We keep getting asked for a small table-top chest of four drawers, lacquered in the old Japanese way: red outside, black drawer boxes, a pair of chrysanthemums on each front. Buyers want it for letters, jewellery and folded cloth. I reckon on 200 a year. It has to come in at about €400 to make, or the shops won't take it.

It goes on the side tables we already sell. Their top is 420 wide by 350 deep, and nothing may hang over it with the drawers shut. Keep it under 520 mm high and under 8 kg empty, so one person can move it. A4 paper must lie flat in every drawer. I'd like at least 110 mm of clear height in the deepest drawer and 40 mm in the shallowest. Allow 2 kg in each drawer and 10 kg standing on top.

A drawer should open with one finger, 15 N at most when loaded, and stay up by itself at 180 mm out. It should also come right out, so people can carry it to the table. Someone will yank a stuck one, so the pull has to take 50 N. Two loaded drawers open 180 mm mustn't tip the chest. Shut, the fronts should sit flush within 1 mm all year. These go into flats that are heated dry in winter and damp in summer, and the drawers mustn't stick. Even so I'd like a close fit: no more than 1 mm of play side to side and 1.5 mm above. No joints or screws showing on the top or sides, and none appearing through the lacquer later.

# The design

## What the table, the paper and the seasons fix

A4 is 297 × 210. Laid lengthways, it needs 297 inside, plus 18 for the front, 9 for the drawer's back, 4 of gap and 6 for the case back: 334 mm. The plinth behind and the pull in front add 12. That is 346 of the 350 allowed, with no finger room round the paper. So the paper lies across. The drawer is then 319 × 263 mm inside and the case 300 deep.

The height adds up as 371.5 of drawers, 6 of play, 27 of shelves, 8 of bottom, 12 of top, 30 of plinth and 0.5 of cloth: 455 mm.

I allow solid cedar 1.3 % of movement across the grain between winter and summer. That is 3.9 mm over the case's depth and 1.8 mm over the tallest drawer's height, or 0.9 mm if the drawer is quarter-sawn. It decides the grain directions, the gaps and the stops.

## Options weighed

| Choice | Taken | Rejected, and why |
|---|---|---|
| Board | Cedar: about 13.4 dm³ × 0.38 = 5.1 kg | Beech or MDF: 13.4 × 0.7 = 9.4 kg, over the limit before any hardware |
| Drawer running | On its own waxed edges | Full-extension slides: with two loaded drawers 290 mm out, the chest is on the point of tipping. Four pairs also cost money, and a drawer does not simply lift away |
| Closing stop | Blocks 9 mm behind the front edge | The case back: it moves up to 3.9 mm with the seasons, against 1 mm allowed |
| Pull | Hanging wire bail, 9 mm proud | A knob fits the table too, but stands some 25 mm out and catches sleeves |
| Hidden back and drawer bottoms | Plywood | Solid boards: more gluing and planing for faces that hardly show, against a €400 aim |

## A case that swells as one piece

The grain runs round the case: upright in the sides, across in top, bottom and shelves. All of them swell together in depth, and the height of the drawer openings hardly changes.

Five interlocking fingers, 60 mm wide, join each corner: three on the top or bottom, two on the side. The three go 8 mm into the 12 mm side, so 4 mm of side covers them. Tapered bamboo pegs lock top and bottom to the sides. Hemp cloth, 0.5 mm thick with its paste, then covers sides and top under the lacquer and bridges the joint lines and peg heads. The outer edges are rounded at 4 and 6 mm so that the cloth can turn round them.

The top is 12 mm thick because of the load on it. With 100 N in mid-span and a stiffness of 6000 N/mm², it sags 100 × 336³ / (48 × 6000 × 43,200) = 0.3 mm. A 9 mm top would sag 0.7 mm. In a damp summer the first drawer has only 0.55 mm left above it.

The plinth's front rail is glued to the case. Its side strips lie across the case's grain, so their screws stand in slots with 4.5 mm of play, half of it each way. The rear screws need 0.013 × 230 = 3.0 mm, or 1.5 each way if fitted midway between the seasons.

## Drawers that run on wax

The drawer runs on the 8 mm lower edges of its sides, and its bottom is raised 4 mm. Loaded, the largest weighs about 3 kg, or 30 N, centred about 140 mm behind its face. At 180 mm out, 110 mm remains in the case:

- The rear corners press up with 30 × 40 / 110 = 11 N, and the front edge of the board below carries 41 N.
- Waxed, with friction of 0.15, the pull is 0.15 × 52 = 8 N. At 0.4, unwaxed, it would be 21 N.
- A push 155 mm off centre needs 2 × 0.15 × 155 = 47 mm in the case to avoid jamming. Unwaxed it needs 124 mm and locks.

So wax is part of the design.

Front and back have tongues that hook into grooves in the sides, so a tug does not rely on glue alone. Each front has a 9 mm lip, which meets two beech stops standing 3 mm proud. The drawer's back is 2 mm lower than its sides, to let air out.

## The pull

The bail is 5 mm brass wire in two eyes 60 mm apart. With 50 N at its middle, the bending stress is at most 25 × 30 / 12.3 = 61 N/mm²; even soft-annealed C260 bears about 75 before it yields. Wire of 3 mm would see 283 N/mm² and bend if annealed. Each eye is a split pin driven through the front. Its legs are clinched over a washer sunk below the inner face, where they cannot snag cloth.

## Pieces and processes at 200 a year

This volume pays for routing programs and jigs, not for moulds.

| Pieces | Material | Process, and what it asks |
|---|---|---|
| 2 sides, top, bottom, 3 shelves | Cedar, edge-glued | Routed with a 6 mm cutter: relieved finger corners, round groove ends |
| Case back, 4 drawer bottoms | Plywood, 6 and 4 mm | Routed and drilled; one bottom fits all drawers |
| 4 plinth strips | Cedar | One bevelled section, sawn to mitres, drilled for dowels |
| 4 drawer fronts | Cedar, half of them quarter-sawn | Rebated from behind, then carved; each petal is one stroke of a ball cutter |
| 8 drawer sides, 4 backs | Cedar, half of them quarter-sawn | Sawn, then grooved or tongued; sides have like ends, so one serves left and right |
| 8 stops | Beech | Sawn from strip |
| Case cloth | Hemp | Stretched over the case, trimmed, pasted |
| 4 bails | Brass C260 | Bent; inside radius at least one wire |
| 8 split pins, 16 washers | Brass C260, 1.2 mm | Laser-cut; pins formed over a mandrel |

Bought: 45 bamboo nails 3 × 25, eight 6 × 25 dowels, four 3.5 × 40 wood screws, four M4 washers and the printed leaflet, which isn't in the model yet.

## Order of assembly

1. Glue bottom, shelves and top into one side, then close with the other. Drill and peg.
2. Glue and peg the back; glue in the stops.
3. Fill the seams and paste on the cloth.
4. Dowel the plinth into a frame, glue its front rail to the case and screw on its sides.
5. Lacquer the outside and wax the inside.
6. Glue each drawer box, slide its bottom in from behind and peg it. Dry it and the case as for winter. Measure the opening and plane the drawer to it without trying it in: wax on bare wood would keep the lacquer off. Lacquer it, draw the red lines at 180 mm, then fit the pull and clinch its pins.
7. Wax the drawers and slide them in. Lay the leaflet in the first.

All lacquer goes on after gluing, so every wood joint is bare wood on bare wood.

## Check against the brief

- **Size:** met; 365 wide, 312 deep over the pulls, 455 high.
- **Mass:** met; 5.1 kg of cedar, about 1.4 of plywood and 0.5 of brass, cloth and lacquer make about 7 kg, against 8.
- **A4 flat:** met; 319 × 263 mm inside.
- **Clear height:** met; 127 and 48 mm, measured at the lower drawer back.
- **10 kg on top:** not shown for a load that stays. The top sags 0.3 mm at once, but creep can double that to 0.6, more than the 0.55 left above the first drawer in summer. That drawer must be quarter-sawn too, which leaves 0.9.
- **2 kg a drawer, 15 N, staying up at 180 mm:** about 8 N at 180 mm by calculation; to be tested. With 1.3 mm of play above, each drawer's front droops about 2 mm there. Beyond about 220 mm the pull passes 15 N unless a hand takes the drawer's weight.
- **Comes right out:** met. Nothing stops a hard tug either, and 3 kg can drop on a foot. A catch would pass the tug on to the chest, which tips, when empty, at 7 × 9.8 × 151 / 424 = 24 N on the first drawer's pull, 424 mm up. Instead a red line across the top edges of each drawer's sides marks 180 mm, and a leaflet in the first drawer tells the owner to take the drawer in both hands from there. These warn but stop nothing, so the risk stays open until the buyer says whether they are enough.
- **50 N on the pull:** the wire holds by calculation; the clinched pins are to be tested. If one of the upper three drawers is the stuck one, though, the empty chest tips before that: at 24 N on the first, 30 on the second and 42 on the third. That is unsolved: we must ask the buyer whether the chest may be fastened to the side table.
- **Tipping, two drawers:** met. The two largest, loaded, give 5.7 kg × 38 mm = 217 kg·mm, against 5.3 × 151 = 800. All four loaded would tip it at about 200 mm out, or at 180 mm with a pull of (4.2 × 151 − 10.8 × 38) × 9.8 / 424 = 5 N on the first. The leaflet allows only two open at once, but can't enforce it; an interlock would, and is still to be put to the buyer.
- **Flush within 1 mm:** met; the fronts sit about 0.5 mm behind the cloth-covered edges, and over the 9 mm to the stops the seasons add only 0.1.
- **Play:** met by calculation; 0.8 mm across and 1.3 mm above each drawer, which is 1.0 and 1.5 mm in bare wood less 0.2 mm of lacquer. Drawers of one set size would need 1.3 mm across, for boxes and cases slightly out of square. So each is cut 0.5 mm full at its sides and top, then planed to its own opening; the model shows it planed. Drawer and case are dried as for winter first, or they would shrink later and the play would grow; the case's sides alone could add 2 × 12 × 0.013 = 0.3 mm across. The third and fourth are of quarter-sawn cedar, which costs more but moves about half as much: 0.9 mm in the fourth. Plain-sawn, the fourth would swell 1.8 mm and bind in summer.
- **No sticking:** at least 0.15 mm is left above each drawer and 0.25 mm across it in summer by calculation, with nothing standing on top but with the shelves and the case's sides swollen too; to be tested. The wax must be renewed when a drawer drags.
- **No joints showing:** covered at first; to be tested through the seasons. The plinth's mitres have no cloth in the model, and need it too.
- **€400:** not costed. Plywood, shared parts and the absence of slides serve it; quarter-sawn cedar and planing each drawer to fit add to it, and must be in the costing.

At the rear, the swollen case can come almost level with the plinth.

design.py (build123d, millimetres) builds the pieces and their assembly, and ends with product, the parts list, where each made piece names the folder of its shop programs. Its other words: bodies: what moves as one, the first standing still; joins: how the copies of a body hold; joints: a tree, each at 0 in the pose drawn; stops: copies that meet at the end of a range; order: each copy with the way it comes from, and how far; show: about six seconds of the product at work; carries: the load of its use; yearly: how many are made in a year; spec: the ratings, loads, sizes and flows of such a product.

FILE: design.py
"""Small lacquered chest of four drawers. The front faces +x."""
from math import asin, cos, degrees, radians, sin, sqrt

from build123d import *

HEIGHT, WIDTH, DEPTH = 455, 365, 305
EASE = 1
FIT = 0.2  # room for glue

# Plinth: a mitred frame
PLINTH_H, PLINTH_OUT, PLINTH_BEVEL, PLINTH_R = 30, 2.5, 4, 3
PLINTH_W = 30
# Its front rail is glued to the case; its sides are screwed on from below, through slots that let the case swell
SCREW_X, SCREW_IN, SCREW_SLOT, SCREW_POCKET, POCKET_H = (-80, 80), 9, (8, 4), (14, 9.5), 15
SCREW_D, SCREW_L, SCREW_PITCH, SCREW_HEAD, SCREW_PILOT = 3.5, 40, 1.6, (7, 2.6), 2.5  # DIN 7996
RING_D, RING_HOLE, RING_T = 9, 4.3, 0.8  # the screws' washers, ISO 7089 M4

# Hemp cloth under the lacquer runs over sides and top, and is turned round their edges
CLOTH, CLOTH_LAP = 0.5, 20  # thickness with its paste and filler; lap on the back

# Case: cedar panels whose grain runs round it, so that all swell together
# Each panel is edge-glued from boards under 200 wide, and is drawn as one
CASE_W, CASE_D, CASE_H = WIDTH - 2 * PLINTH_OUT, DEPTH - 2 * PLINTH_OUT, HEIGHT - PLINTH_H - CLOTH
BOARD, BOTTOM_T, SHELF_T, TOP_R, EDGE_R = 12, 8, 9, 6, 4
JOINT, FINGER = 8, CASE_D / 5  # five blind fingers at each corner
CUTTER_D = 6  # relieves the fingers' corners and rounds the grooves' ends
GROOVE, GROOVE_STOP, NOTCH = 5, 10, 17  # the shelves' housings
BACK_T, BACK_REBATE = 6, 4
INSIDE_W, INSIDE_D, INSIDE_H = CASE_W - 2 * BOARD, CASE_D - BACK_T, CASE_H - BOTTOM_T - BOARD
TOP_L, SHELF_L = INSIDE_W + 2 * JOINT, INSIDE_W + 2 * (GROOVE - FIT)
BACK_W, BACK_H = TOP_L - 2 * FIT, INSIDE_H + 2 * (BACK_REBATE - FIT)

# Drawers, from the top down
DRAWERS = ["First", "Second", "Third", "Fourth"]
DRAWER_H = [58, 78, 98.5, 137]  # the third and fourth are of quarter-sawn cedar, which swells half as much
DRAWN_OUT = [67, 78, 113, 136]
FRONT_T, LIP = 18, 9
TOP_PLAY = [1.5, 1.5, 1.5, 1.5]  # in bare wood, planed dry: room for lacquer, and for 1.3 % of swelling in height, or half that if quarter-sawn
SIDE_PLAY = 0.5  # in bare wood, each drawer planed to its opening
REAR_GAP = 4  # the case may shrink in depth without meeting the drawers
FLOOR_Z = 4  # the bottom is raised in grooves in the sides, so that the drawer runs on their edges alone
WALL, FLOOR_T, REAR_T = 8, 4, FRONT_T - LIP
TONGUE, HOUSING = 4.5, 4  # front and back lock into grooves in the sides
VENT = 2  # a lower back lets the air out
DRAWER_W, DRAWER_L = INSIDE_W - 2 * SIDE_PLAY, INSIDE_D - REAR_GAP
BOX_W, BOX_L = DRAWER_W - 2 * WALL, DRAWER_L - LIP
TONGUE_W, TONGUE_X = BOX_W + 2 * (HOUSING - FIT), BOX_L / 2 - REAR_T + TONGUE / 2
FLOOR_TOP = FLOOR_Z + FLOOR_T
DRAWER_Z = [sum(DRAWER_H[i + 1:] + TOP_PLAY[i + 1:]) + (3 - i) * SHELF_T - INSIDE_H / 2 for i in range(4)]  # from the case's middle
SHELF_Z = [z - SHELF_T / 2 for z in DRAWER_Z[:3]]

# Two stops are let into the board under each drawer; they meet the lip under its front and set it flush
STOP_W, STOP_L, STOP_H, STOP_SUNK, STOP_Y = 10, 40, 5, 2, (-100, 100)
STOP_IN, STOP_POCKET = LIP + STOP_W / 2, (STOP_W + FIT, STOP_L + CUTTER_D)

# Two chrysanthemums are carved in each front
FLOWER_X, PETALS, GOUGE_R = 100, 16, 4
PETAL_ROOT, PETAL_TIP = (8, 0.2), (20, 1.5)  # radius and depth

# Pull: a wire bail in two split pins of strip, each clinched over a washer that is sunk inside the front
PULL_SPAN, PULL_RISE, WASHER_D, SINK_D, WASHER_SUNK = 60, 12, 14, 14.25, 3.5
PIN_HOLE = 4.5  # the pin is driven in, and its four corners bite
WIRE, BAIL_TIP, BAIL_LEG, BAIL_R1, BAIL_R2 = 5, 10, 10, 7.5, 12
STRIP_T, STRIP_W, STRIP_R, EYE_R, NECK_ANGLE, LEG_GAP, OVERBEND = 1.2, 4, 1, 2.7, 45, 0.1, 6
BAIL_START = (PULL_SPAN + STRIP_W) / 2 - BAIL_TIP  # the first bends stand against the eyes
BAIL_BAR = PULL_SPAN + STRIP_W + 2 * (BAIL_R1 - BAIL_R2)
BAIL_BENDS = [(BAIL_R1, BAIL_LEG), (BAIL_R2, BAIL_BAR), (BAIL_R2, BAIL_LEG), (BAIL_R1, BAIL_TIP)]  # radius, then straight
LEG_Y, BEND_R, LOOP_R = (LEG_GAP + STRIP_T) / 2, STRIP_R + STRIP_T / 2, EYE_R + STRIP_T / 2  # on the strip's middle line
NECK_SIN, NECK_COS = sin(radians(NECK_ANGLE)), cos(radians(NECK_ANGLE))
NECK_L = ((LOOP_R + BEND_R) * NECK_COS - BEND_R - LEG_Y) / NECK_SIN
SLOT_PLAY = 0.2  # a side
WASHER_SLOT = (STRIP_W + 2 * SLOT_PLAY, 2 * STRIP_T + LEG_GAP + 2 * SLOT_PLAY)
SEAT = sqrt(STRIP_R ** 2 - (STRIP_R - SLOT_PLAY) ** 2)  # neck and heel sink into the slots until they bear on the washers
EYE_OUT = STRIP_T - SEAT + (LOOP_R + BEND_R) * NECK_SIN + NECK_L * NECK_COS
LEG_BACK = (STRIP_R * cos(radians(OVERBEND)) - SEAT) / sin(radians(OVERBEND))  # bent past square, until the tip bears too
SHANK_L, CLINCH_L = FRONT_T - WASHER_SUNK + 2 * (STRIP_T - SEAT), radians(90 + OVERBEND) * BEND_R + LEG_BACK

# Pegs are tapered bamboo nails, driven tight and pared flush; the mitres have dowels (DIN 68150)
PEG_D, PEG_TIP, PEG_L = 3, 2.5, 25
PEG_HOLE, PEG_PILOT, HOLE_SPARE = 2.9, 2.3, 1  # in the outer board and in the inner one: the taper wedges in both
DOWEL_D, DOWEL_L, DOWEL_IN, DOWEL_Z = 6, 25, 18, (9, 21)
FINGER_X, PEG_ROW = (-2 * FINGER, 0, 2 * FINGER), (-120, 0, 120)
FINGER_PEGS = [(x, s * (TOP_L - JOINT) / 2) for s in (-1, 1) for x in FINGER_X]
BACK_PEGS = [(y, z) for z in SHELF_Z for y in PEG_ROW]
FLOOR_PEGS = [(s * (BOX_L - REAR_T) / 2, y) for s in (-1, 1) for y in PEG_ROW]

# Blind pilot holes, drilled after gluing up through the outer board's holes: mouths, direction, diameter, depth
SCREW_BITE = SCREW_L - RING_T - (PLINTH_H - POCKET_H) - FIT
SIDE_HOLES = [([(x, INSIDE_H / 2, -JOINT / 2) for x in FINGER_X], (0, -1, 0), PEG_PILOT, PEG_L - BOARD),
              ([(x, -INSIDE_H / 2, -JOINT / 2) for x in FINGER_X], (0, 1, 0), PEG_PILOT, PEG_L - BOTTOM_T),
              ([(x, FIT - JOINT - INSIDE_H / 2, SCREW_IN - PLINTH_OUT - BOARD) for x in SCREW_X], (0, 1, 0), SCREW_PILOT, SCREW_BITE)]
SHELF_HOLES = [([(-INSIDE_D / 2, y, -SHELF_T / 2) for y in PEG_ROW], (1, 0, 0), PEG_PILOT, PEG_L - BACK_T)]
FRONT_HOLES = [([(x, FLOOR_TOP, -LIP - REAR_T / 2) for x in PEG_ROW], (0, 1, 0), PEG_PILOT, PEG_L - FLOOR_T)]
REAR_HOLES = [([(x, 0, -REAR_T / 2) for x in PEG_ROW], (0, 1, 0), PEG_PILOT, PEG_L - FLOOR_T)]

STANDING, HANGING = (Align.CENTER, Align.CENTER, Align.MIN), (Align.CENTER, Align.CENTER, Align.MAX)
UPWARD = (Align.CENTER, Align.MIN)


def mitre_holes(length):
    return [([(s * (length / 2 - DOWEL_IN), DOWEL_IN, z) for z in DOWEL_Z], (-s, -1, 0), DOWEL_D, DOWEL_L / 2) for s in (-1, 1)]


def blind_holes(rows):
    """The drilled-out wood of these rows of holes."""
    with BuildPart() as holes:
        for mouths, along, diameter, depth in rows:
            with Locations([Plane(origin=at, z_dir=along) for at in mouths]):
                Cylinder(diameter / 2, depth + HOLE_SPARE, align=STANDING)
    return holes.part


def make_case_side(hand):
    """Inner face up on z = 0, top toward +y; hand is the way along x that its front edge looks."""
    with BuildPart() as side:
        with BuildSketch() as outline:
            with Locations((0, -INSIDE_H / 2 - BOTTOM_T)):
                Rectangle(CASE_D, CASE_H, align=UPWARD)
            fillet(outline.vertices().group_by(Axis.Y)[-1], TOP_R)
        extrude(amount=-BOARD)
        fillet(side.edges().group_by(Axis.Z)[0].sort_by(Axis.Y)[1:], EDGE_R)
        with BuildSketch():  # sockets round two fingers at each end, and the back's rebate
            with GridLocations(0, INSIDE_H + BOARD, 1, 2):
                Rectangle(CASE_D, BOARD)
            with GridLocations(2 * FINGER, INSIDE_H + JOINT - FIT, 2, 2):
                Rectangle(FINGER - FIT, JOINT - FIT, mode=Mode.SUBTRACT)
            with GridLocations(2 * FINGER, INSIDE_H, 2, 2), GridLocations(FINGER - FIT, 0, 2, 1):
                Circle(CUTTER_D / 2)
            with Locations((-hand * INSIDE_D / 2, 0)):
                Rectangle(BACK_T, INSIDE_H)
        extrude(amount=-JOINT, mode=Mode.SUBTRACT)
        with BuildSketch(), Locations([(-hand * GROOVE_STOP, z + FIT / 2) for z in SHELF_Z]):  # stopped grooves
            RectangleRounded(CASE_D, SHELF_T + FIT, CUTTER_D / 2)
        extrude(amount=-GROOVE, mode=Mode.SUBTRACT)
        add(blind_holes(SIDE_HOLES), mode=Mode.SUBTRACT)
    return side.part


def fingered_board(thickness):
    """What top and bottom share. Inner face up on z = 0, front toward +x."""
    with BuildPart() as board:
        Box(CASE_D, TOP_L, thickness, align=HANGING)
        with BuildSketch():  # two notches leave three fingers at each end
            with GridLocations(2 * FINGER, TOP_L - JOINT, 2, 2):
                Rectangle(FINGER, JOINT)
            with GridLocations(2 * FINGER, INSIDE_W, 2, 2), GridLocations(FINGER, 0, 2, 1):
                Circle(CUTTER_D / 2)
        extrude(amount=-JOINT, mode=Mode.SUBTRACT)
        with Locations((-INSIDE_D / 2, 0)):
            Box(BACK_T, TOP_L, BACK_REBATE, align=HANGING, mode=Mode.SUBTRACT)
        with Locations(FINGER_PEGS):
            Hole(PEG_HOLE / 2)
    return board.part


def make_case_top():
    with BuildPart() as top:
        add(fingered_board(BOARD))
        fillet(top.edges().filter_by(Axis.Y).group_by(Axis.Z)[0], TOP_R)
    return top.part


def stop_pockets(depth):
    """Their places in a board of this depth."""
    return [(depth / 2 - STOP_IN + FIT / 2, y) for y in STOP_Y]


def make_case_bottom():
    with BuildPart() as bottom:
        add(fingered_board(BOTTOM_T))
        with BuildSketch(), Locations(stop_pockets(CASE_D)):
            RectangleRounded(*STOP_POCKET, CUTTER_D / 2)
        extrude(amount=-STOP_SUNK, mode=Mode.SUBTRACT)
    return bottom.part


def make_shelf():
    with BuildPart() as shelf:
        with BuildSketch():
            Rectangle(INSIDE_D, SHELF_L)
            with Locations((INSIDE_D / 2, 0)), GridLocations(0, INSIDE_W + 2 * GROOVE, 1, 2):
                RectangleRounded(2 * NOTCH, 2 * GROOVE, CUTTER_D / 2, mode=Mode.SUBTRACT)
        extrude(amount=-SHELF_T)
        with BuildSketch(), Locations(stop_pockets(INSIDE_D)):
            RectangleRounded(*STOP_POCKET, CUTTER_D / 2)
        extrude(amount=-STOP_SUNK, mode=Mode.SUBTRACT)
        add(blind_holes(SHELF_HOLES), mode=Mode.SUBTRACT)
    return shelf.part


def make_drawer_stop():
    with BuildPart() as stop:
        Box(STOP_W, STOP_L, STOP_H, align=STANDING)
    return stop.part


def make_case_back():
    with BuildPart() as back:
        Box(BACK_W, BACK_H, BACK_T, align=HANGING)
        with Locations(BACK_PEGS):
            Hole(PEG_HOLE / 2)
    return back.part


def case_body(skin=0):
    """The outside of the case, grown by a skin."""
    with BuildPart() as body:
        Box(CASE_D + 2 * skin, CASE_W + 2 * skin, CASE_H + skin, align=STANDING)
        fillet(body.edges().filter_by(Axis.Y).group_by(Axis.Z)[-1], TOP_R + skin)
        fillet([edge for face in body.faces().filter_by(Axis.Y) for edge in face.edges().sort_by(Axis.Z)[1:]], EDGE_R + skin)
    return body.part


CLOTH_WINDOWS = [(s * CASE_D / 2, CASE_W - 2 * lap, CASE_H - lap) for s, lap in ((1, BOARD), (-1, CLOTH_LAP))]  # place, width, height


def make_case_cloth():
    with BuildPart() as cloth:
        add(case_body(CLOTH))
        add(case_body(), mode=Mode.SUBTRACT)
        for x, width, height in CLOTH_WINDOWS:
            with Locations((x, 0)):
                Box(BOARD, width, height, align=STANDING, mode=Mode.SUBTRACT)
    return cloth.part


PLINTH_SECTION = [(EASE, 0), (PLINTH_W, 0), (PLINTH_W, PLINTH_H), (PLINTH_OUT - CLOTH, PLINTH_H), (0, PLINTH_H - PLINTH_BEVEL), (0, EASE)]


def make_plinth_rail(length=WIDTH):
    """Stands along x with its outer face on y = 0."""
    with BuildPart() as rail:
        with BuildSketch(Plane.YZ):
            Polygon(*PLINTH_SECTION, align=None)
        extrude(amount=length / 2, both=True)
        with BuildSketch():  # mitres, and the rounded corners of the frame
            Polygon((-length / 2, 0), (length / 2, 0), (0, length / 2), align=None)
            RectangleRounded(length, length, PLINTH_R, align=UPWARD, mode=Mode.INTERSECT)
        extrude(amount=PLINTH_H, mode=Mode.INTERSECT)
        add(blind_holes(mitre_holes(length)), mode=Mode.SUBTRACT)
    return rail.part


def make_plinth_side():
    with BuildPart() as side:
        add(make_plinth_rail(DEPTH))
        with BuildSketch(), Locations([(x, SCREW_IN) for x in SCREW_X]):
            SlotOverall(*SCREW_SLOT)
        extrude(amount=PLINTH_H, mode=Mode.SUBTRACT)
        with BuildSketch(), Locations([(x, SCREW_IN) for x in SCREW_X]):
            RectangleRounded(*SCREW_POCKET, CUTTER_D / 2)
        extrude(amount=POCKET_H, mode=Mode.SUBTRACT)
    return side.part


def petal():
    """One stroke of a round gouge, deepening outward."""
    root, tip = (Vector(r, 0, GOUGE_R - depth) for r, depth in (PETAL_ROOT, PETAL_TIP))
    with BuildPart() as stroke:
        with BuildSketch(Plane(origin=(root + tip) / 2, x_dir=tip - root, z_dir=(0, 1, 0))):
            SlotCenterToCenter((tip - root).length, 2 * GOUGE_R)
            split(bisect_by=Plane.XZ)
        revolve(axis=Axis(root, tip - root))
    return stroke.part


def pin_places(height):
    return [(s * PULL_SPAN / 2, height / 2 + PULL_RISE) for s in (-1, 1)]


def make_drawer_front(height):
    """Face up on z = 0, lower edge on y = 0."""
    stroke = petal()
    with BuildPart() as front:
        with BuildSketch():
            Rectangle(DRAWER_W, height, align=UPWARD)
        extrude(amount=-LIP)
        fillet(front.edges().group_by(Axis.Z)[-1], EASE)
        with BuildSketch(Plane.XY.offset(-LIP)), Locations((0, FLOOR_TOP)):  # what the rebates for sides and bottom leave
            Rectangle(BOX_W, height - FLOOR_TOP, align=UPWARD)
        extrude(amount=LIP - FRONT_T)
        with BuildSketch(Plane.XY.offset(-FRONT_T)), Locations((0, FLOOR_TOP)):  # a tongue at each end
            Rectangle(TONGUE_W, height - FLOOR_TOP, align=UPWARD)
        extrude(amount=TONGUE)
        with Locations((-FLOWER_X, height / 2), (FLOWER_X, height / 2)):
            with PolarLocations(0, PETALS):
                add(stroke, mode=Mode.SUBTRACT)
            with Locations((0, 0, GOUGE_R - PETAL_TIP[1])):
                Sphere(GOUGE_R, rotation=(90, 0, 0), mode=Mode.SUBTRACT)
        with Locations(pin_places(height)):
            Hole(PIN_HOLE / 2)
        with BuildSketch(Plane.XY.offset(-FRONT_T)), Locations(pin_places(height)):
            Circle(SINK_D / 2)
        extrude(amount=WASHER_SUNK, mode=Mode.SUBTRACT)
        add(blind_holes(FRONT_HOLES), mode=Mode.SUBTRACT)
    return front.part


def wall_section(height, thickness):
    """A drawer's side or back, with both top edges eased."""
    return [(0, -thickness), (height - EASE, -thickness), (height, EASE - thickness), (height, -EASE), (height - EASE, 0), (0, 0)]


def make_drawer_side(height):
    """Inner face up on z = 0. Its ends are alike, so it serves left and right."""
    with BuildPart() as side:
        with BuildSketch(Plane.YZ):
            Polygon(*wall_section(height, WALL), align=None)
        extrude(amount=BOX_L / 2, both=True)
        with BuildSketch(), Locations((0, FLOOR_Z)):  # grooves for the bottom and the tongues
            Rectangle(BOX_L, FLOOR_T + FIT, align=UPWARD)
            with GridLocations(2 * TONGUE_X, 0, 2, 1):
                Rectangle(TONGUE + FIT, height, align=UPWARD)
        extrude(amount=-HOUSING, mode=Mode.SUBTRACT)
    return side.part


def make_drawer_back(height):
    """Outer face up on z = 0; it stands on the drawer's bottom."""
    with BuildPart() as back:
        with BuildSketch(Plane.YZ):
            Polygon(*wall_section(height - FLOOR_TOP - VENT, REAR_T), align=None)
        extrude(amount=TONGUE_W / 2, both=True)
        with BuildSketch(), GridLocations(BOX_W + HOUSING, 0, 2, 1):  # rebates leave the tongues
            Rectangle(HOUSING, height, align=UPWARD)
        extrude(amount=TONGUE - REAR_T, mode=Mode.SUBTRACT)
        add(blind_holes(REAR_HOLES), mode=Mode.SUBTRACT)
    return back.part


def make_drawer_bottom():
    with BuildPart() as bottom:
        Box(BOX_L, TONGUE_W, FLOOR_T, align=HANGING)
        with Locations(FLOOR_PEGS):
            Hole(PEG_HOLE / 2)
    return bottom.part


def make_peg():
    with BuildPart() as peg:
        Cone(PEG_TIP / 2, PEG_D / 2, PEG_L, align=HANGING)
        chamfer(peg.edges().sort_by(Axis.Z)[0], EASE / 2)
    return peg.part


def make_plinth_screw():
    with BuildPart() as screw:
        Cylinder(SCREW_HEAD[0] / 2, SCREW_HEAD[1], align=STANDING)
        fillet(screw.edges().sort_by(Axis.Z)[-1], 2 * EASE)
        Cylinder(SCREW_D / 2, SCREW_L, align=HANGING)
    return screw.part


def make_plinth_washer():
    with BuildPart() as washer:
        Cylinder(RING_D / 2, RING_T, align=STANDING)
        Hole(RING_HOLE / 2)
    return washer.part


def make_dowel():
    with BuildPart() as dowel:
        Cylinder(DOWEL_D / 2, DOWEL_L)
        chamfer(dowel.edges().filter_by(GeomType.CIRCLE), EASE / 2)
    return dowel.part


def make_bail():
    """Swings about x and hangs toward -y."""
    with BuildPart() as bail:
        with BuildLine():
            run = PolarLine((BAIL_START, 0), BAIL_TIP, 0)
            for radius, straight in BAIL_BENDS:
                bend = JernArc(run @ 1, run % 1, radius, -90)
                run = PolarLine(bend @ 1, straight, direction=bend % 1)
        with BuildSketch(Plane.YZ.offset(BAIL_START)):
            Circle(WIRE / 2)
        sweep()
        chamfer(bail.faces().filter_by(GeomType.PLANE).edges(), EASE / 2)
    return bail.part


def make_split_pin(bent_back=True):
    """The eye's axis is z. The legs point along -x, and are bent back inside the front."""
    with BuildPart() as pin:
        with BuildSketch():
            with BuildLine():
                eye = CenterArc((0, 0), LOOP_R, 0, 90 + NECK_ANGLE)
                flat = PolarLine(eye @ 1, NECK_L, direction=eye % 1)
                neck = JernArc(flat @ 1, flat % 1, BEND_R, -NECK_ANGLE)
                leg = PolarLine(neck @ 1, SHANK_L if bent_back else SHANK_L + CLINCH_L, 180)
                if bent_back:
                    heel = JernArc(leg @ 1, leg % 1, BEND_R, -90 - OVERBEND)
                    PolarLine(heel @ 1, LEG_BACK, direction=heel % 1)
            trace(line_width=STRIP_T)
            mirror(about=Plane.XZ)
        extrude(amount=STRIP_W / 2, both=True)
    return pin.part


def make_washer():
    with BuildPart() as washer:
        with BuildSketch():
            Circle(WASHER_D / 2)
            Rectangle(*WASHER_SLOT, mode=Mode.SUBTRACT)
        extrude(amount=STRIP_T)
    return washer.part


# Where the pieces stand
FORWARD, TO_LEFT, TURNED, FLIPPED = Plane.YZ.location, Plane.XZ.location, Rot(0, 0, 180), Rot(180, 0, 0)
MIDDLE = Pos(0, 0, PLINTH_H + BOTTOM_T + INSIDE_H / 2)
BOTTOM_AT, TOP_AT = MIDDLE * Pos(0, 0, -INSIDE_H / 2), MIDDLE * Pos(0, 0, INSIDE_H / 2) * FLIPPED
BACK_AT = MIDDLE * Pos(-CASE_D / 2, 0) * TURNED * FORWARD
PLINTH_SIDE_AT = [Rot(0, 0, a) * Pos(0, -WIDTH / 2) for a in (0, 180)]
SCREW_AT = [at * Pos(x, SCREW_IN, POCKET_H) * FLIPPED for at in PLINTH_SIDE_AT for x in SCREW_X]
STOP_AT = [MIDDLE * Pos(CASE_D / 2 - STOP_IN, y, z - STOP_SUNK) for z in DRAWER_Z for y in STOP_Y]
BOX_AT = [MIDDLE * Pos(CASE_D / 2 + out - LIP - BOX_L / 2, 0, z) for out, z in zip(DRAWN_OUT, DRAWER_Z)]
FRONT_AT = [box * Pos(BOX_L / 2 + LIP, 0) * FORWARD for box in BOX_AT]

WALLS_AT = [[box * turn * Pos(0, BOX_W / 2) * TO_LEFT for turn in (TURNED, Pos())] for box in BOX_AT]
REAR_AT = [box * Pos(-BOX_L / 2, 0, FLOOR_TOP) * TURNED * FORWARD for box in BOX_AT]
BAIL_AT = [front * Pos(0, h / 2 + PULL_RISE, EYE_OUT) for front, h in zip(FRONT_AT, DRAWER_H)]
WASHER_AT = [front * Pos(at) for front, h in zip(FRONT_AT, DRAWER_H) for at in pin_places(h)]

# Each peg and dowel: its place, and the two copies that it joins
SIDES, SHELVES = ["Left side-1", "Right side-1"], ["Shelf-1", "Shelf-2", "Shelf-3"]
STRIPS, RAILS = ["Plinth side-1", "Plinth side-2"], ["Plinth rail-1", "Plinth rail-2"]
CASE_PEGS = [(Pos(x, y, PLINTH_H + CASE_H), "Case top-1", SIDES[y > 0]) for x, y in FINGER_PEGS]
CASE_PEGS += [(Pos(x, y, PLINTH_H) * FLIPPED, "Case bottom-1", SIDES[y > 0]) for x, y in FINGER_PEGS]

CASE_PEGS += [(BACK_AT * Pos(y, z), "Case back-1", SHELVES[SHELF_Z.index(z)]) for y, z in BACK_PEGS]
DRAWER_PEGS = [(BOX_AT[i] * Pos(x, y, FLOOR_Z) * FLIPPED, f"Drawer bottom-{i + 1}", f"{name} drawer {'front' if x > 0 else 'back'}-1")
               for i, name in enumerate(DRAWERS) for x, y in FLOOR_PEGS]
DOWELS = [(at * Plane(origin=mouth, z_dir=along).location, strip, RAILS[(at * Pos(mouth)).position.X < 0])
          for at, strip in zip(PLINTH_SIDE_AT, STRIPS) for mouths, along, *_ in mitre_holes(DEPTH) for mouth in mouths]

if __name__ == "__main__":
    fronts, sides, backs = ([make(h) for h in DRAWER_H] for make in (make_drawer_front, make_drawer_side, make_drawer_back))
    shelf, plinth_side, plinth_rail, floor = make_shelf(), make_plinth_side(), make_plinth_rail(), make_drawer_bottom()
    peg, dowel, bail, pin, washer = make_peg(), make_dowel(), make_bail(), make_split_pin(), make_washer()
    stop, screw, ring = make_drawer_stop(), make_plinth_screw(), make_plinth_washer()
    assembly = Compound(children=[
        MIDDLE * TURNED * Pos(0, INSIDE_W / 2) * TO_LEFT * make_case_side(-1),  # Left side-1
        MIDDLE * Pos(0, INSIDE_W / 2) * TO_LEFT * make_case_side(1),  # Right side-1
        TOP_AT * make_case_top(),  # Case top-1
        BOTTOM_AT * make_case_bottom(),  # Case bottom-1
        BACK_AT * make_case_back(),  # Case back-1
        Pos(0, 0, PLINTH_H) * make_case_cloth(),  # Case cloth-1
        *[MIDDLE * Pos(BACK_T / 2, 0, z) * shelf for z in DRAWER_Z[:3]],  # Shelf
        *[at * stop for at in STOP_AT],  # Drawer stop
        *[at * plinth_side for at in PLINTH_SIDE_AT],  # Plinth side
        *[Rot(0, 0, a) * Pos(0, -DEPTH / 2) * plinth_rail for a in (90, 270)],  # Plinth rail
        *[at * ring for at in SCREW_AT],  # Plinth washer
        *[at * Pos(0, 0, RING_T) * screw for at in SCREW_AT],  # Plinth screw
        FRONT_AT[0] * fronts[0],  # First drawer front-1
        FRONT_AT[1] * fronts[1],  # Second drawer front-1
        FRONT_AT[2] * fronts[2],  # Third drawer front-1
        FRONT_AT[3] * fronts[3],  # Fourth drawer front-1
        *[at * sides[0] for at in WALLS_AT[0]],  # First drawer side
        *[at * sides[1] for at in WALLS_AT[1]],  # Second drawer side
        *[at * sides[2] for at in WALLS_AT[2]],  # Third drawer side
        *[at * sides[3] for at in WALLS_AT[3]],  # Fourth drawer side
        REAR_AT[0] * backs[0],  # First drawer back-1
        REAR_AT[1] * backs[1],  # Second drawer back-1
        REAR_AT[2] * backs[2],  # Third drawer back-1
        REAR_AT[3] * backs[3],  # Fourth drawer back-1
        *[at * Pos(0, 0, FLOOR_TOP) * floor for at in BOX_AT],  # Drawer bottom
        *[at * bail for at in BAIL_AT],  # Bail
        *[at * Pos(0, 0, EYE_OUT) * Rot(0, -90, 0) * pin for at in WASHER_AT],  # Split pin
        *[at * Pos(0, 0, z) * washer for at in WASHER_AT for z in (0, WASHER_SUNK - FRONT_T - STRIP_T)],  # Washer
        *[at * peg for at, *_ in CASE_PEGS],  # Case peg
        *[at * peg for at, *_ in DRAWER_PEGS],  # Drawer peg
        *[at * dowel for at, *_ in DOWELS],  # Dowel
    ])

# Case and drawers are lacquered after gluing up, so all joints are bare wood; the running faces are then waxed
RED, BLACK, DARK = "#8c2623 paint", "#282930 paint", "blackened brass"


def made(name, material, finish):
    return {name: {"folder": name.lower().replace(" ", "_"), "material": material, "finish": finish}}


def put(copies, way, travel=2 * PEG_L, **work):
    return {"put": copies, "from": list(way), "travel": travel, **work}


def drive(pegs, way):
    return put(pegs, way, first="drill the pilots through the outer board's holes", then="pare flush")


def lean(reach):
    """Degrees past upright or plumb at which a bail meets a front that reaches so far from its eyes."""
    return degrees(asin((EYE_OUT - WIRE / 2) / min(reach, BAIL_R1 + BAIL_LEG + BAIL_R2)))


def numbered(kind, places):
    return [f"{kind}-{k + 1}" for k in range(len(places))]


def pegs_of(kind, pegs, through, into):
    return [f"{kind}-{k + 1}" for k, (_, a, b) in enumerate(pegs) if a == through and b in into]


pieces = {"Dowel": {"bought": "beech dowel DIN 68150 6x25", "material": "beech", "finish": "beech"},
          "Plinth washer": {"bought": "ISO7089 M4"},
          "Plinth screw": {"bought": "round-head wood screw DIN 7996 3.5x40", "material": "steel", "finish": "zinc steel",
                           "threads": [{"male": True, "d": SCREW_D, "pitch": -SCREW_PITCH, "from": [0, 0, 0], "to": [0, 0, -SCREW_L]}]}}
for name, finish in (("Case peg", RED), ("Drawer peg", BLACK)):
    pieces[name] = {"bought": "tapered bamboo nail 3x25", "material": "bamboo", "finish": finish}
for name in ("Left side", "Right side", "Case top", "Case bottom", "Shelf", "Plinth side", "Plinth rail"):
    pieces |= made(name, "cedar", RED)
for name in DRAWERS:
    pieces |= made(f"{name} drawer front", "cedar", RED) | made(f"{name} drawer side", "cedar", BLACK) | made(f"{name} drawer back", "cedar", BLACK)
for name in ("Bail", "Split pin", "Washer"):
    pieces |= made(name, "brass C260", DARK)
pieces |= made("Case back", "plywood", RED) | made("Drawer bottom", "plywood", BLACK)
pieces |= made("Case cloth", "fabric", RED) | made("Drawer stop", "beech", "beech")
pieces["Split pin"]["set"] = True

joins = [[side, board, "glue"] for side in SIDES for board in ("Case top-1", "Case bottom-1", "Case back-1", *SHELVES)]
joins += [["Case back-1", board, "glue"] for board in ("Case top-1", "Case bottom-1")]
joins += [["Case cloth-1", board, "glue"] for board in (*SIDES, "Case top-1", "Case back-1")]
joins += [[strip, rail, "glue"] for strip in STRIPS for rail in RAILS] + [[RAILS[0], "Case bottom-1", "glue"]]
for kind, pegs in (("Case peg", CASE_PEGS), ("Drawer peg", DRAWER_PEGS), ("Dowel", DOWELS)):
    joins += [[f"{kind}-{k + 1}", board, "glue"] for k, (_, *boards) in enumerate(pegs) for board in boards]
joins += [[f"Drawer stop-{k + 1}", [*SHELVES, "Case bottom-1"][k // 2], "glue"] for k in range(len(STOP_AT))]

order = [
    {"put": SIDES[:1]},
    put(["Case bottom-1", *SHELVES, "Case top-1"], (0, 1, 0)),
    put(SIDES[1:], (0, 1, 0)),
    drive(pegs_of("Case peg", CASE_PEGS, "Case top-1", SIDES), (0, 0, 1)),
    drive(pegs_of("Case peg", CASE_PEGS, "Case bottom-1", SIDES), (0, 0, -1)),
    put(["Case back-1"], (-1, 0, 0)),
    drive(pegs_of("Case peg", CASE_PEGS, "Case back-1", SHELVES), (-1, 0, 0)),
    {"put": numbered("Drawer stop", STOP_AT), "path": [[0, 0, STOP_H], [STOP_L, 0, 0]]},
    put(["Case cloth-1"], (0, 0, 1), HEIGHT, first="fill and sand the seams", then="fill the weave and rub it down"),
    {"group": "rear corner", "steps": [{"put": STRIPS[1:]}, put(["Dowel-7", "Dowel-8"], (-1, -1, 0)), put(RAILS[1:], (-1, -1, 0))]},
    {"group": "plinth", "steps": [{"put": STRIPS[:1]}, put(["Dowel-3", "Dowel-4"], (1, 1, 0)), put(RAILS[:1], (1, 1, 0)),
                                  put(["Dowel-1", "Dowel-2", "Dowel-5", "Dowel-6"], (-1, 1, 0)), put(["@rear corner"], (-1, 1, 0))]},
    put(["@plinth"], (0, 0, -1)),
    put(numbered("Plinth washer", SCREW_AT), (0, 0, -1)),
    put(numbered("Plinth screw", SCREW_AT), (0, 0, -1), 2 * SCREW_L, then="lacquer the case outside; wax it inside"),
]
bodies, joints, stops, carries = {"case": SIDES}, [], [], [{"on": ["Case top-1"], "newtons": 100}]
for i, name in enumerate(DRAWERS):
    drawer, pull, handle = f"{name.lower()} drawer", f"{name.lower()} pull", f"Bail-{i + 1}"
    ends, base = [f"{name} drawer front-1", f"{name} drawer back-1"], f"Drawer bottom-{i + 1}"
    walls, pegs = [f"{name} drawer side-{n}" for n in (1, 2)], pegs_of("Drawer peg", DRAWER_PEGS, base, ends)
    pins, washers = [f"Split pin-{2 * i + n}" for n in (1, 2)], [f"Washer-{4 * i + n}" for n in (1, 2, 3, 4)]
    outer, inner = washers[::2], washers[1::2]
    bodies |= {drawer: [*ends, *walls, base, *pegs, *pins, *washers], pull: [handle]}
    joins += [[wall, end, "glue"] for wall in walls for end in ends] + [[base, board, "glue"] for board in ends + walls]
    joins += [[p, ends[0], "press"] for p in pins] + [[p, w, "stake"] for p, w in zip(pins, inner)]  # the legs are hammered over
    swing = [-lean(DRAWER_H[i] / 2 + PULL_RISE), 180 + lean(DRAWER_H[i] / 2 - PULL_RISE)]
    joints += [{"name": drawer, "type": "slide", "on": "case", "moves": drawer, "at": list(BOX_AT[i].position), "axis": [1, 0, 0],
                "range": [-DRAWN_OUT[i], DRAWER_L - DRAWN_OUT[i]], "comes_out": True},
               {"name": pull, "type": "hinge", "on": drawer, "moves": pull, "at": list(BAIL_AT[i].position), "axis": [0, -1, 0],
                "range": swing, "holds_by": "hand"}]
    stops += [{"joint": drawer, "at": -DRAWN_OUT[i], "between": [ends[0], f"Drawer stop-{2 * i + 1}"]},
              *[{"joint": pull, "at": angle, "between": [handle, ends[0]]} for angle in swing]]
    carries += [{"on": [base], "newtons": 20}]
    order += [{"group": pull, "steps": [{"put": [handle]}, put(pins[:1], (0, 1, 0), 2 * BAIL_TIP), put(pins[1:], (0, -1, 0), 2 * BAIL_TIP),
                                        put(outer, (-1, 0, 0))]},
              {"group": drawer, "steps": [{"put": walls[:1]}, put(ends, (0, 1, 0)), put(walls[1:], (0, 1, 0)), put([base], (-1, 0, 0), DEPTH),
                                          drive(pegs, (0, 0, -1)), put(inner, (-1, 0, 0), first="plane the dry drawer to its opening; "
                                              "lacquer it, with a red line across its sides' top edges 180 mm behind the face"),
                                          put([f"@{pull}"], (1, 0, 0), then="clinch the split pins")]},
              put([f"@{drawer}"], (1, 0, 0), DEPTH, first="wax the drawer's sides and their edges")]

SHUT = {f"{name.lower()} drawer": -out for name, out in zip(DRAWERS, DRAWN_OUT)}
product = {
    "name": "Small lacquered chest of four drawers", "yearly": 200,
    "pieces": pieces, "bodies": bodies, "joins": joins, "joints": joints, "stops": stops, "order": order, "carries": carries,
    "show": [{"move": SHUT, "seconds": 1.5},
             {"move": {"second pull": 90}, "seconds": 0.5},
             {"move": {"second drawer": 120}, "seconds": 1.2},
             {"move": {"second pull": 0}, "seconds": 0.4},
             {"move": SHUT, "seconds": 1},
             {"move": dict.fromkeys(SHUT, 0), "seconds": 1.5}],
    "spec": {"size": [None, WIDTH, HEIGHT], "grams": 7000, "loads": [{"on": "Bail-4", "newtons": 50, "way": [1, 0, 0]}]},
}
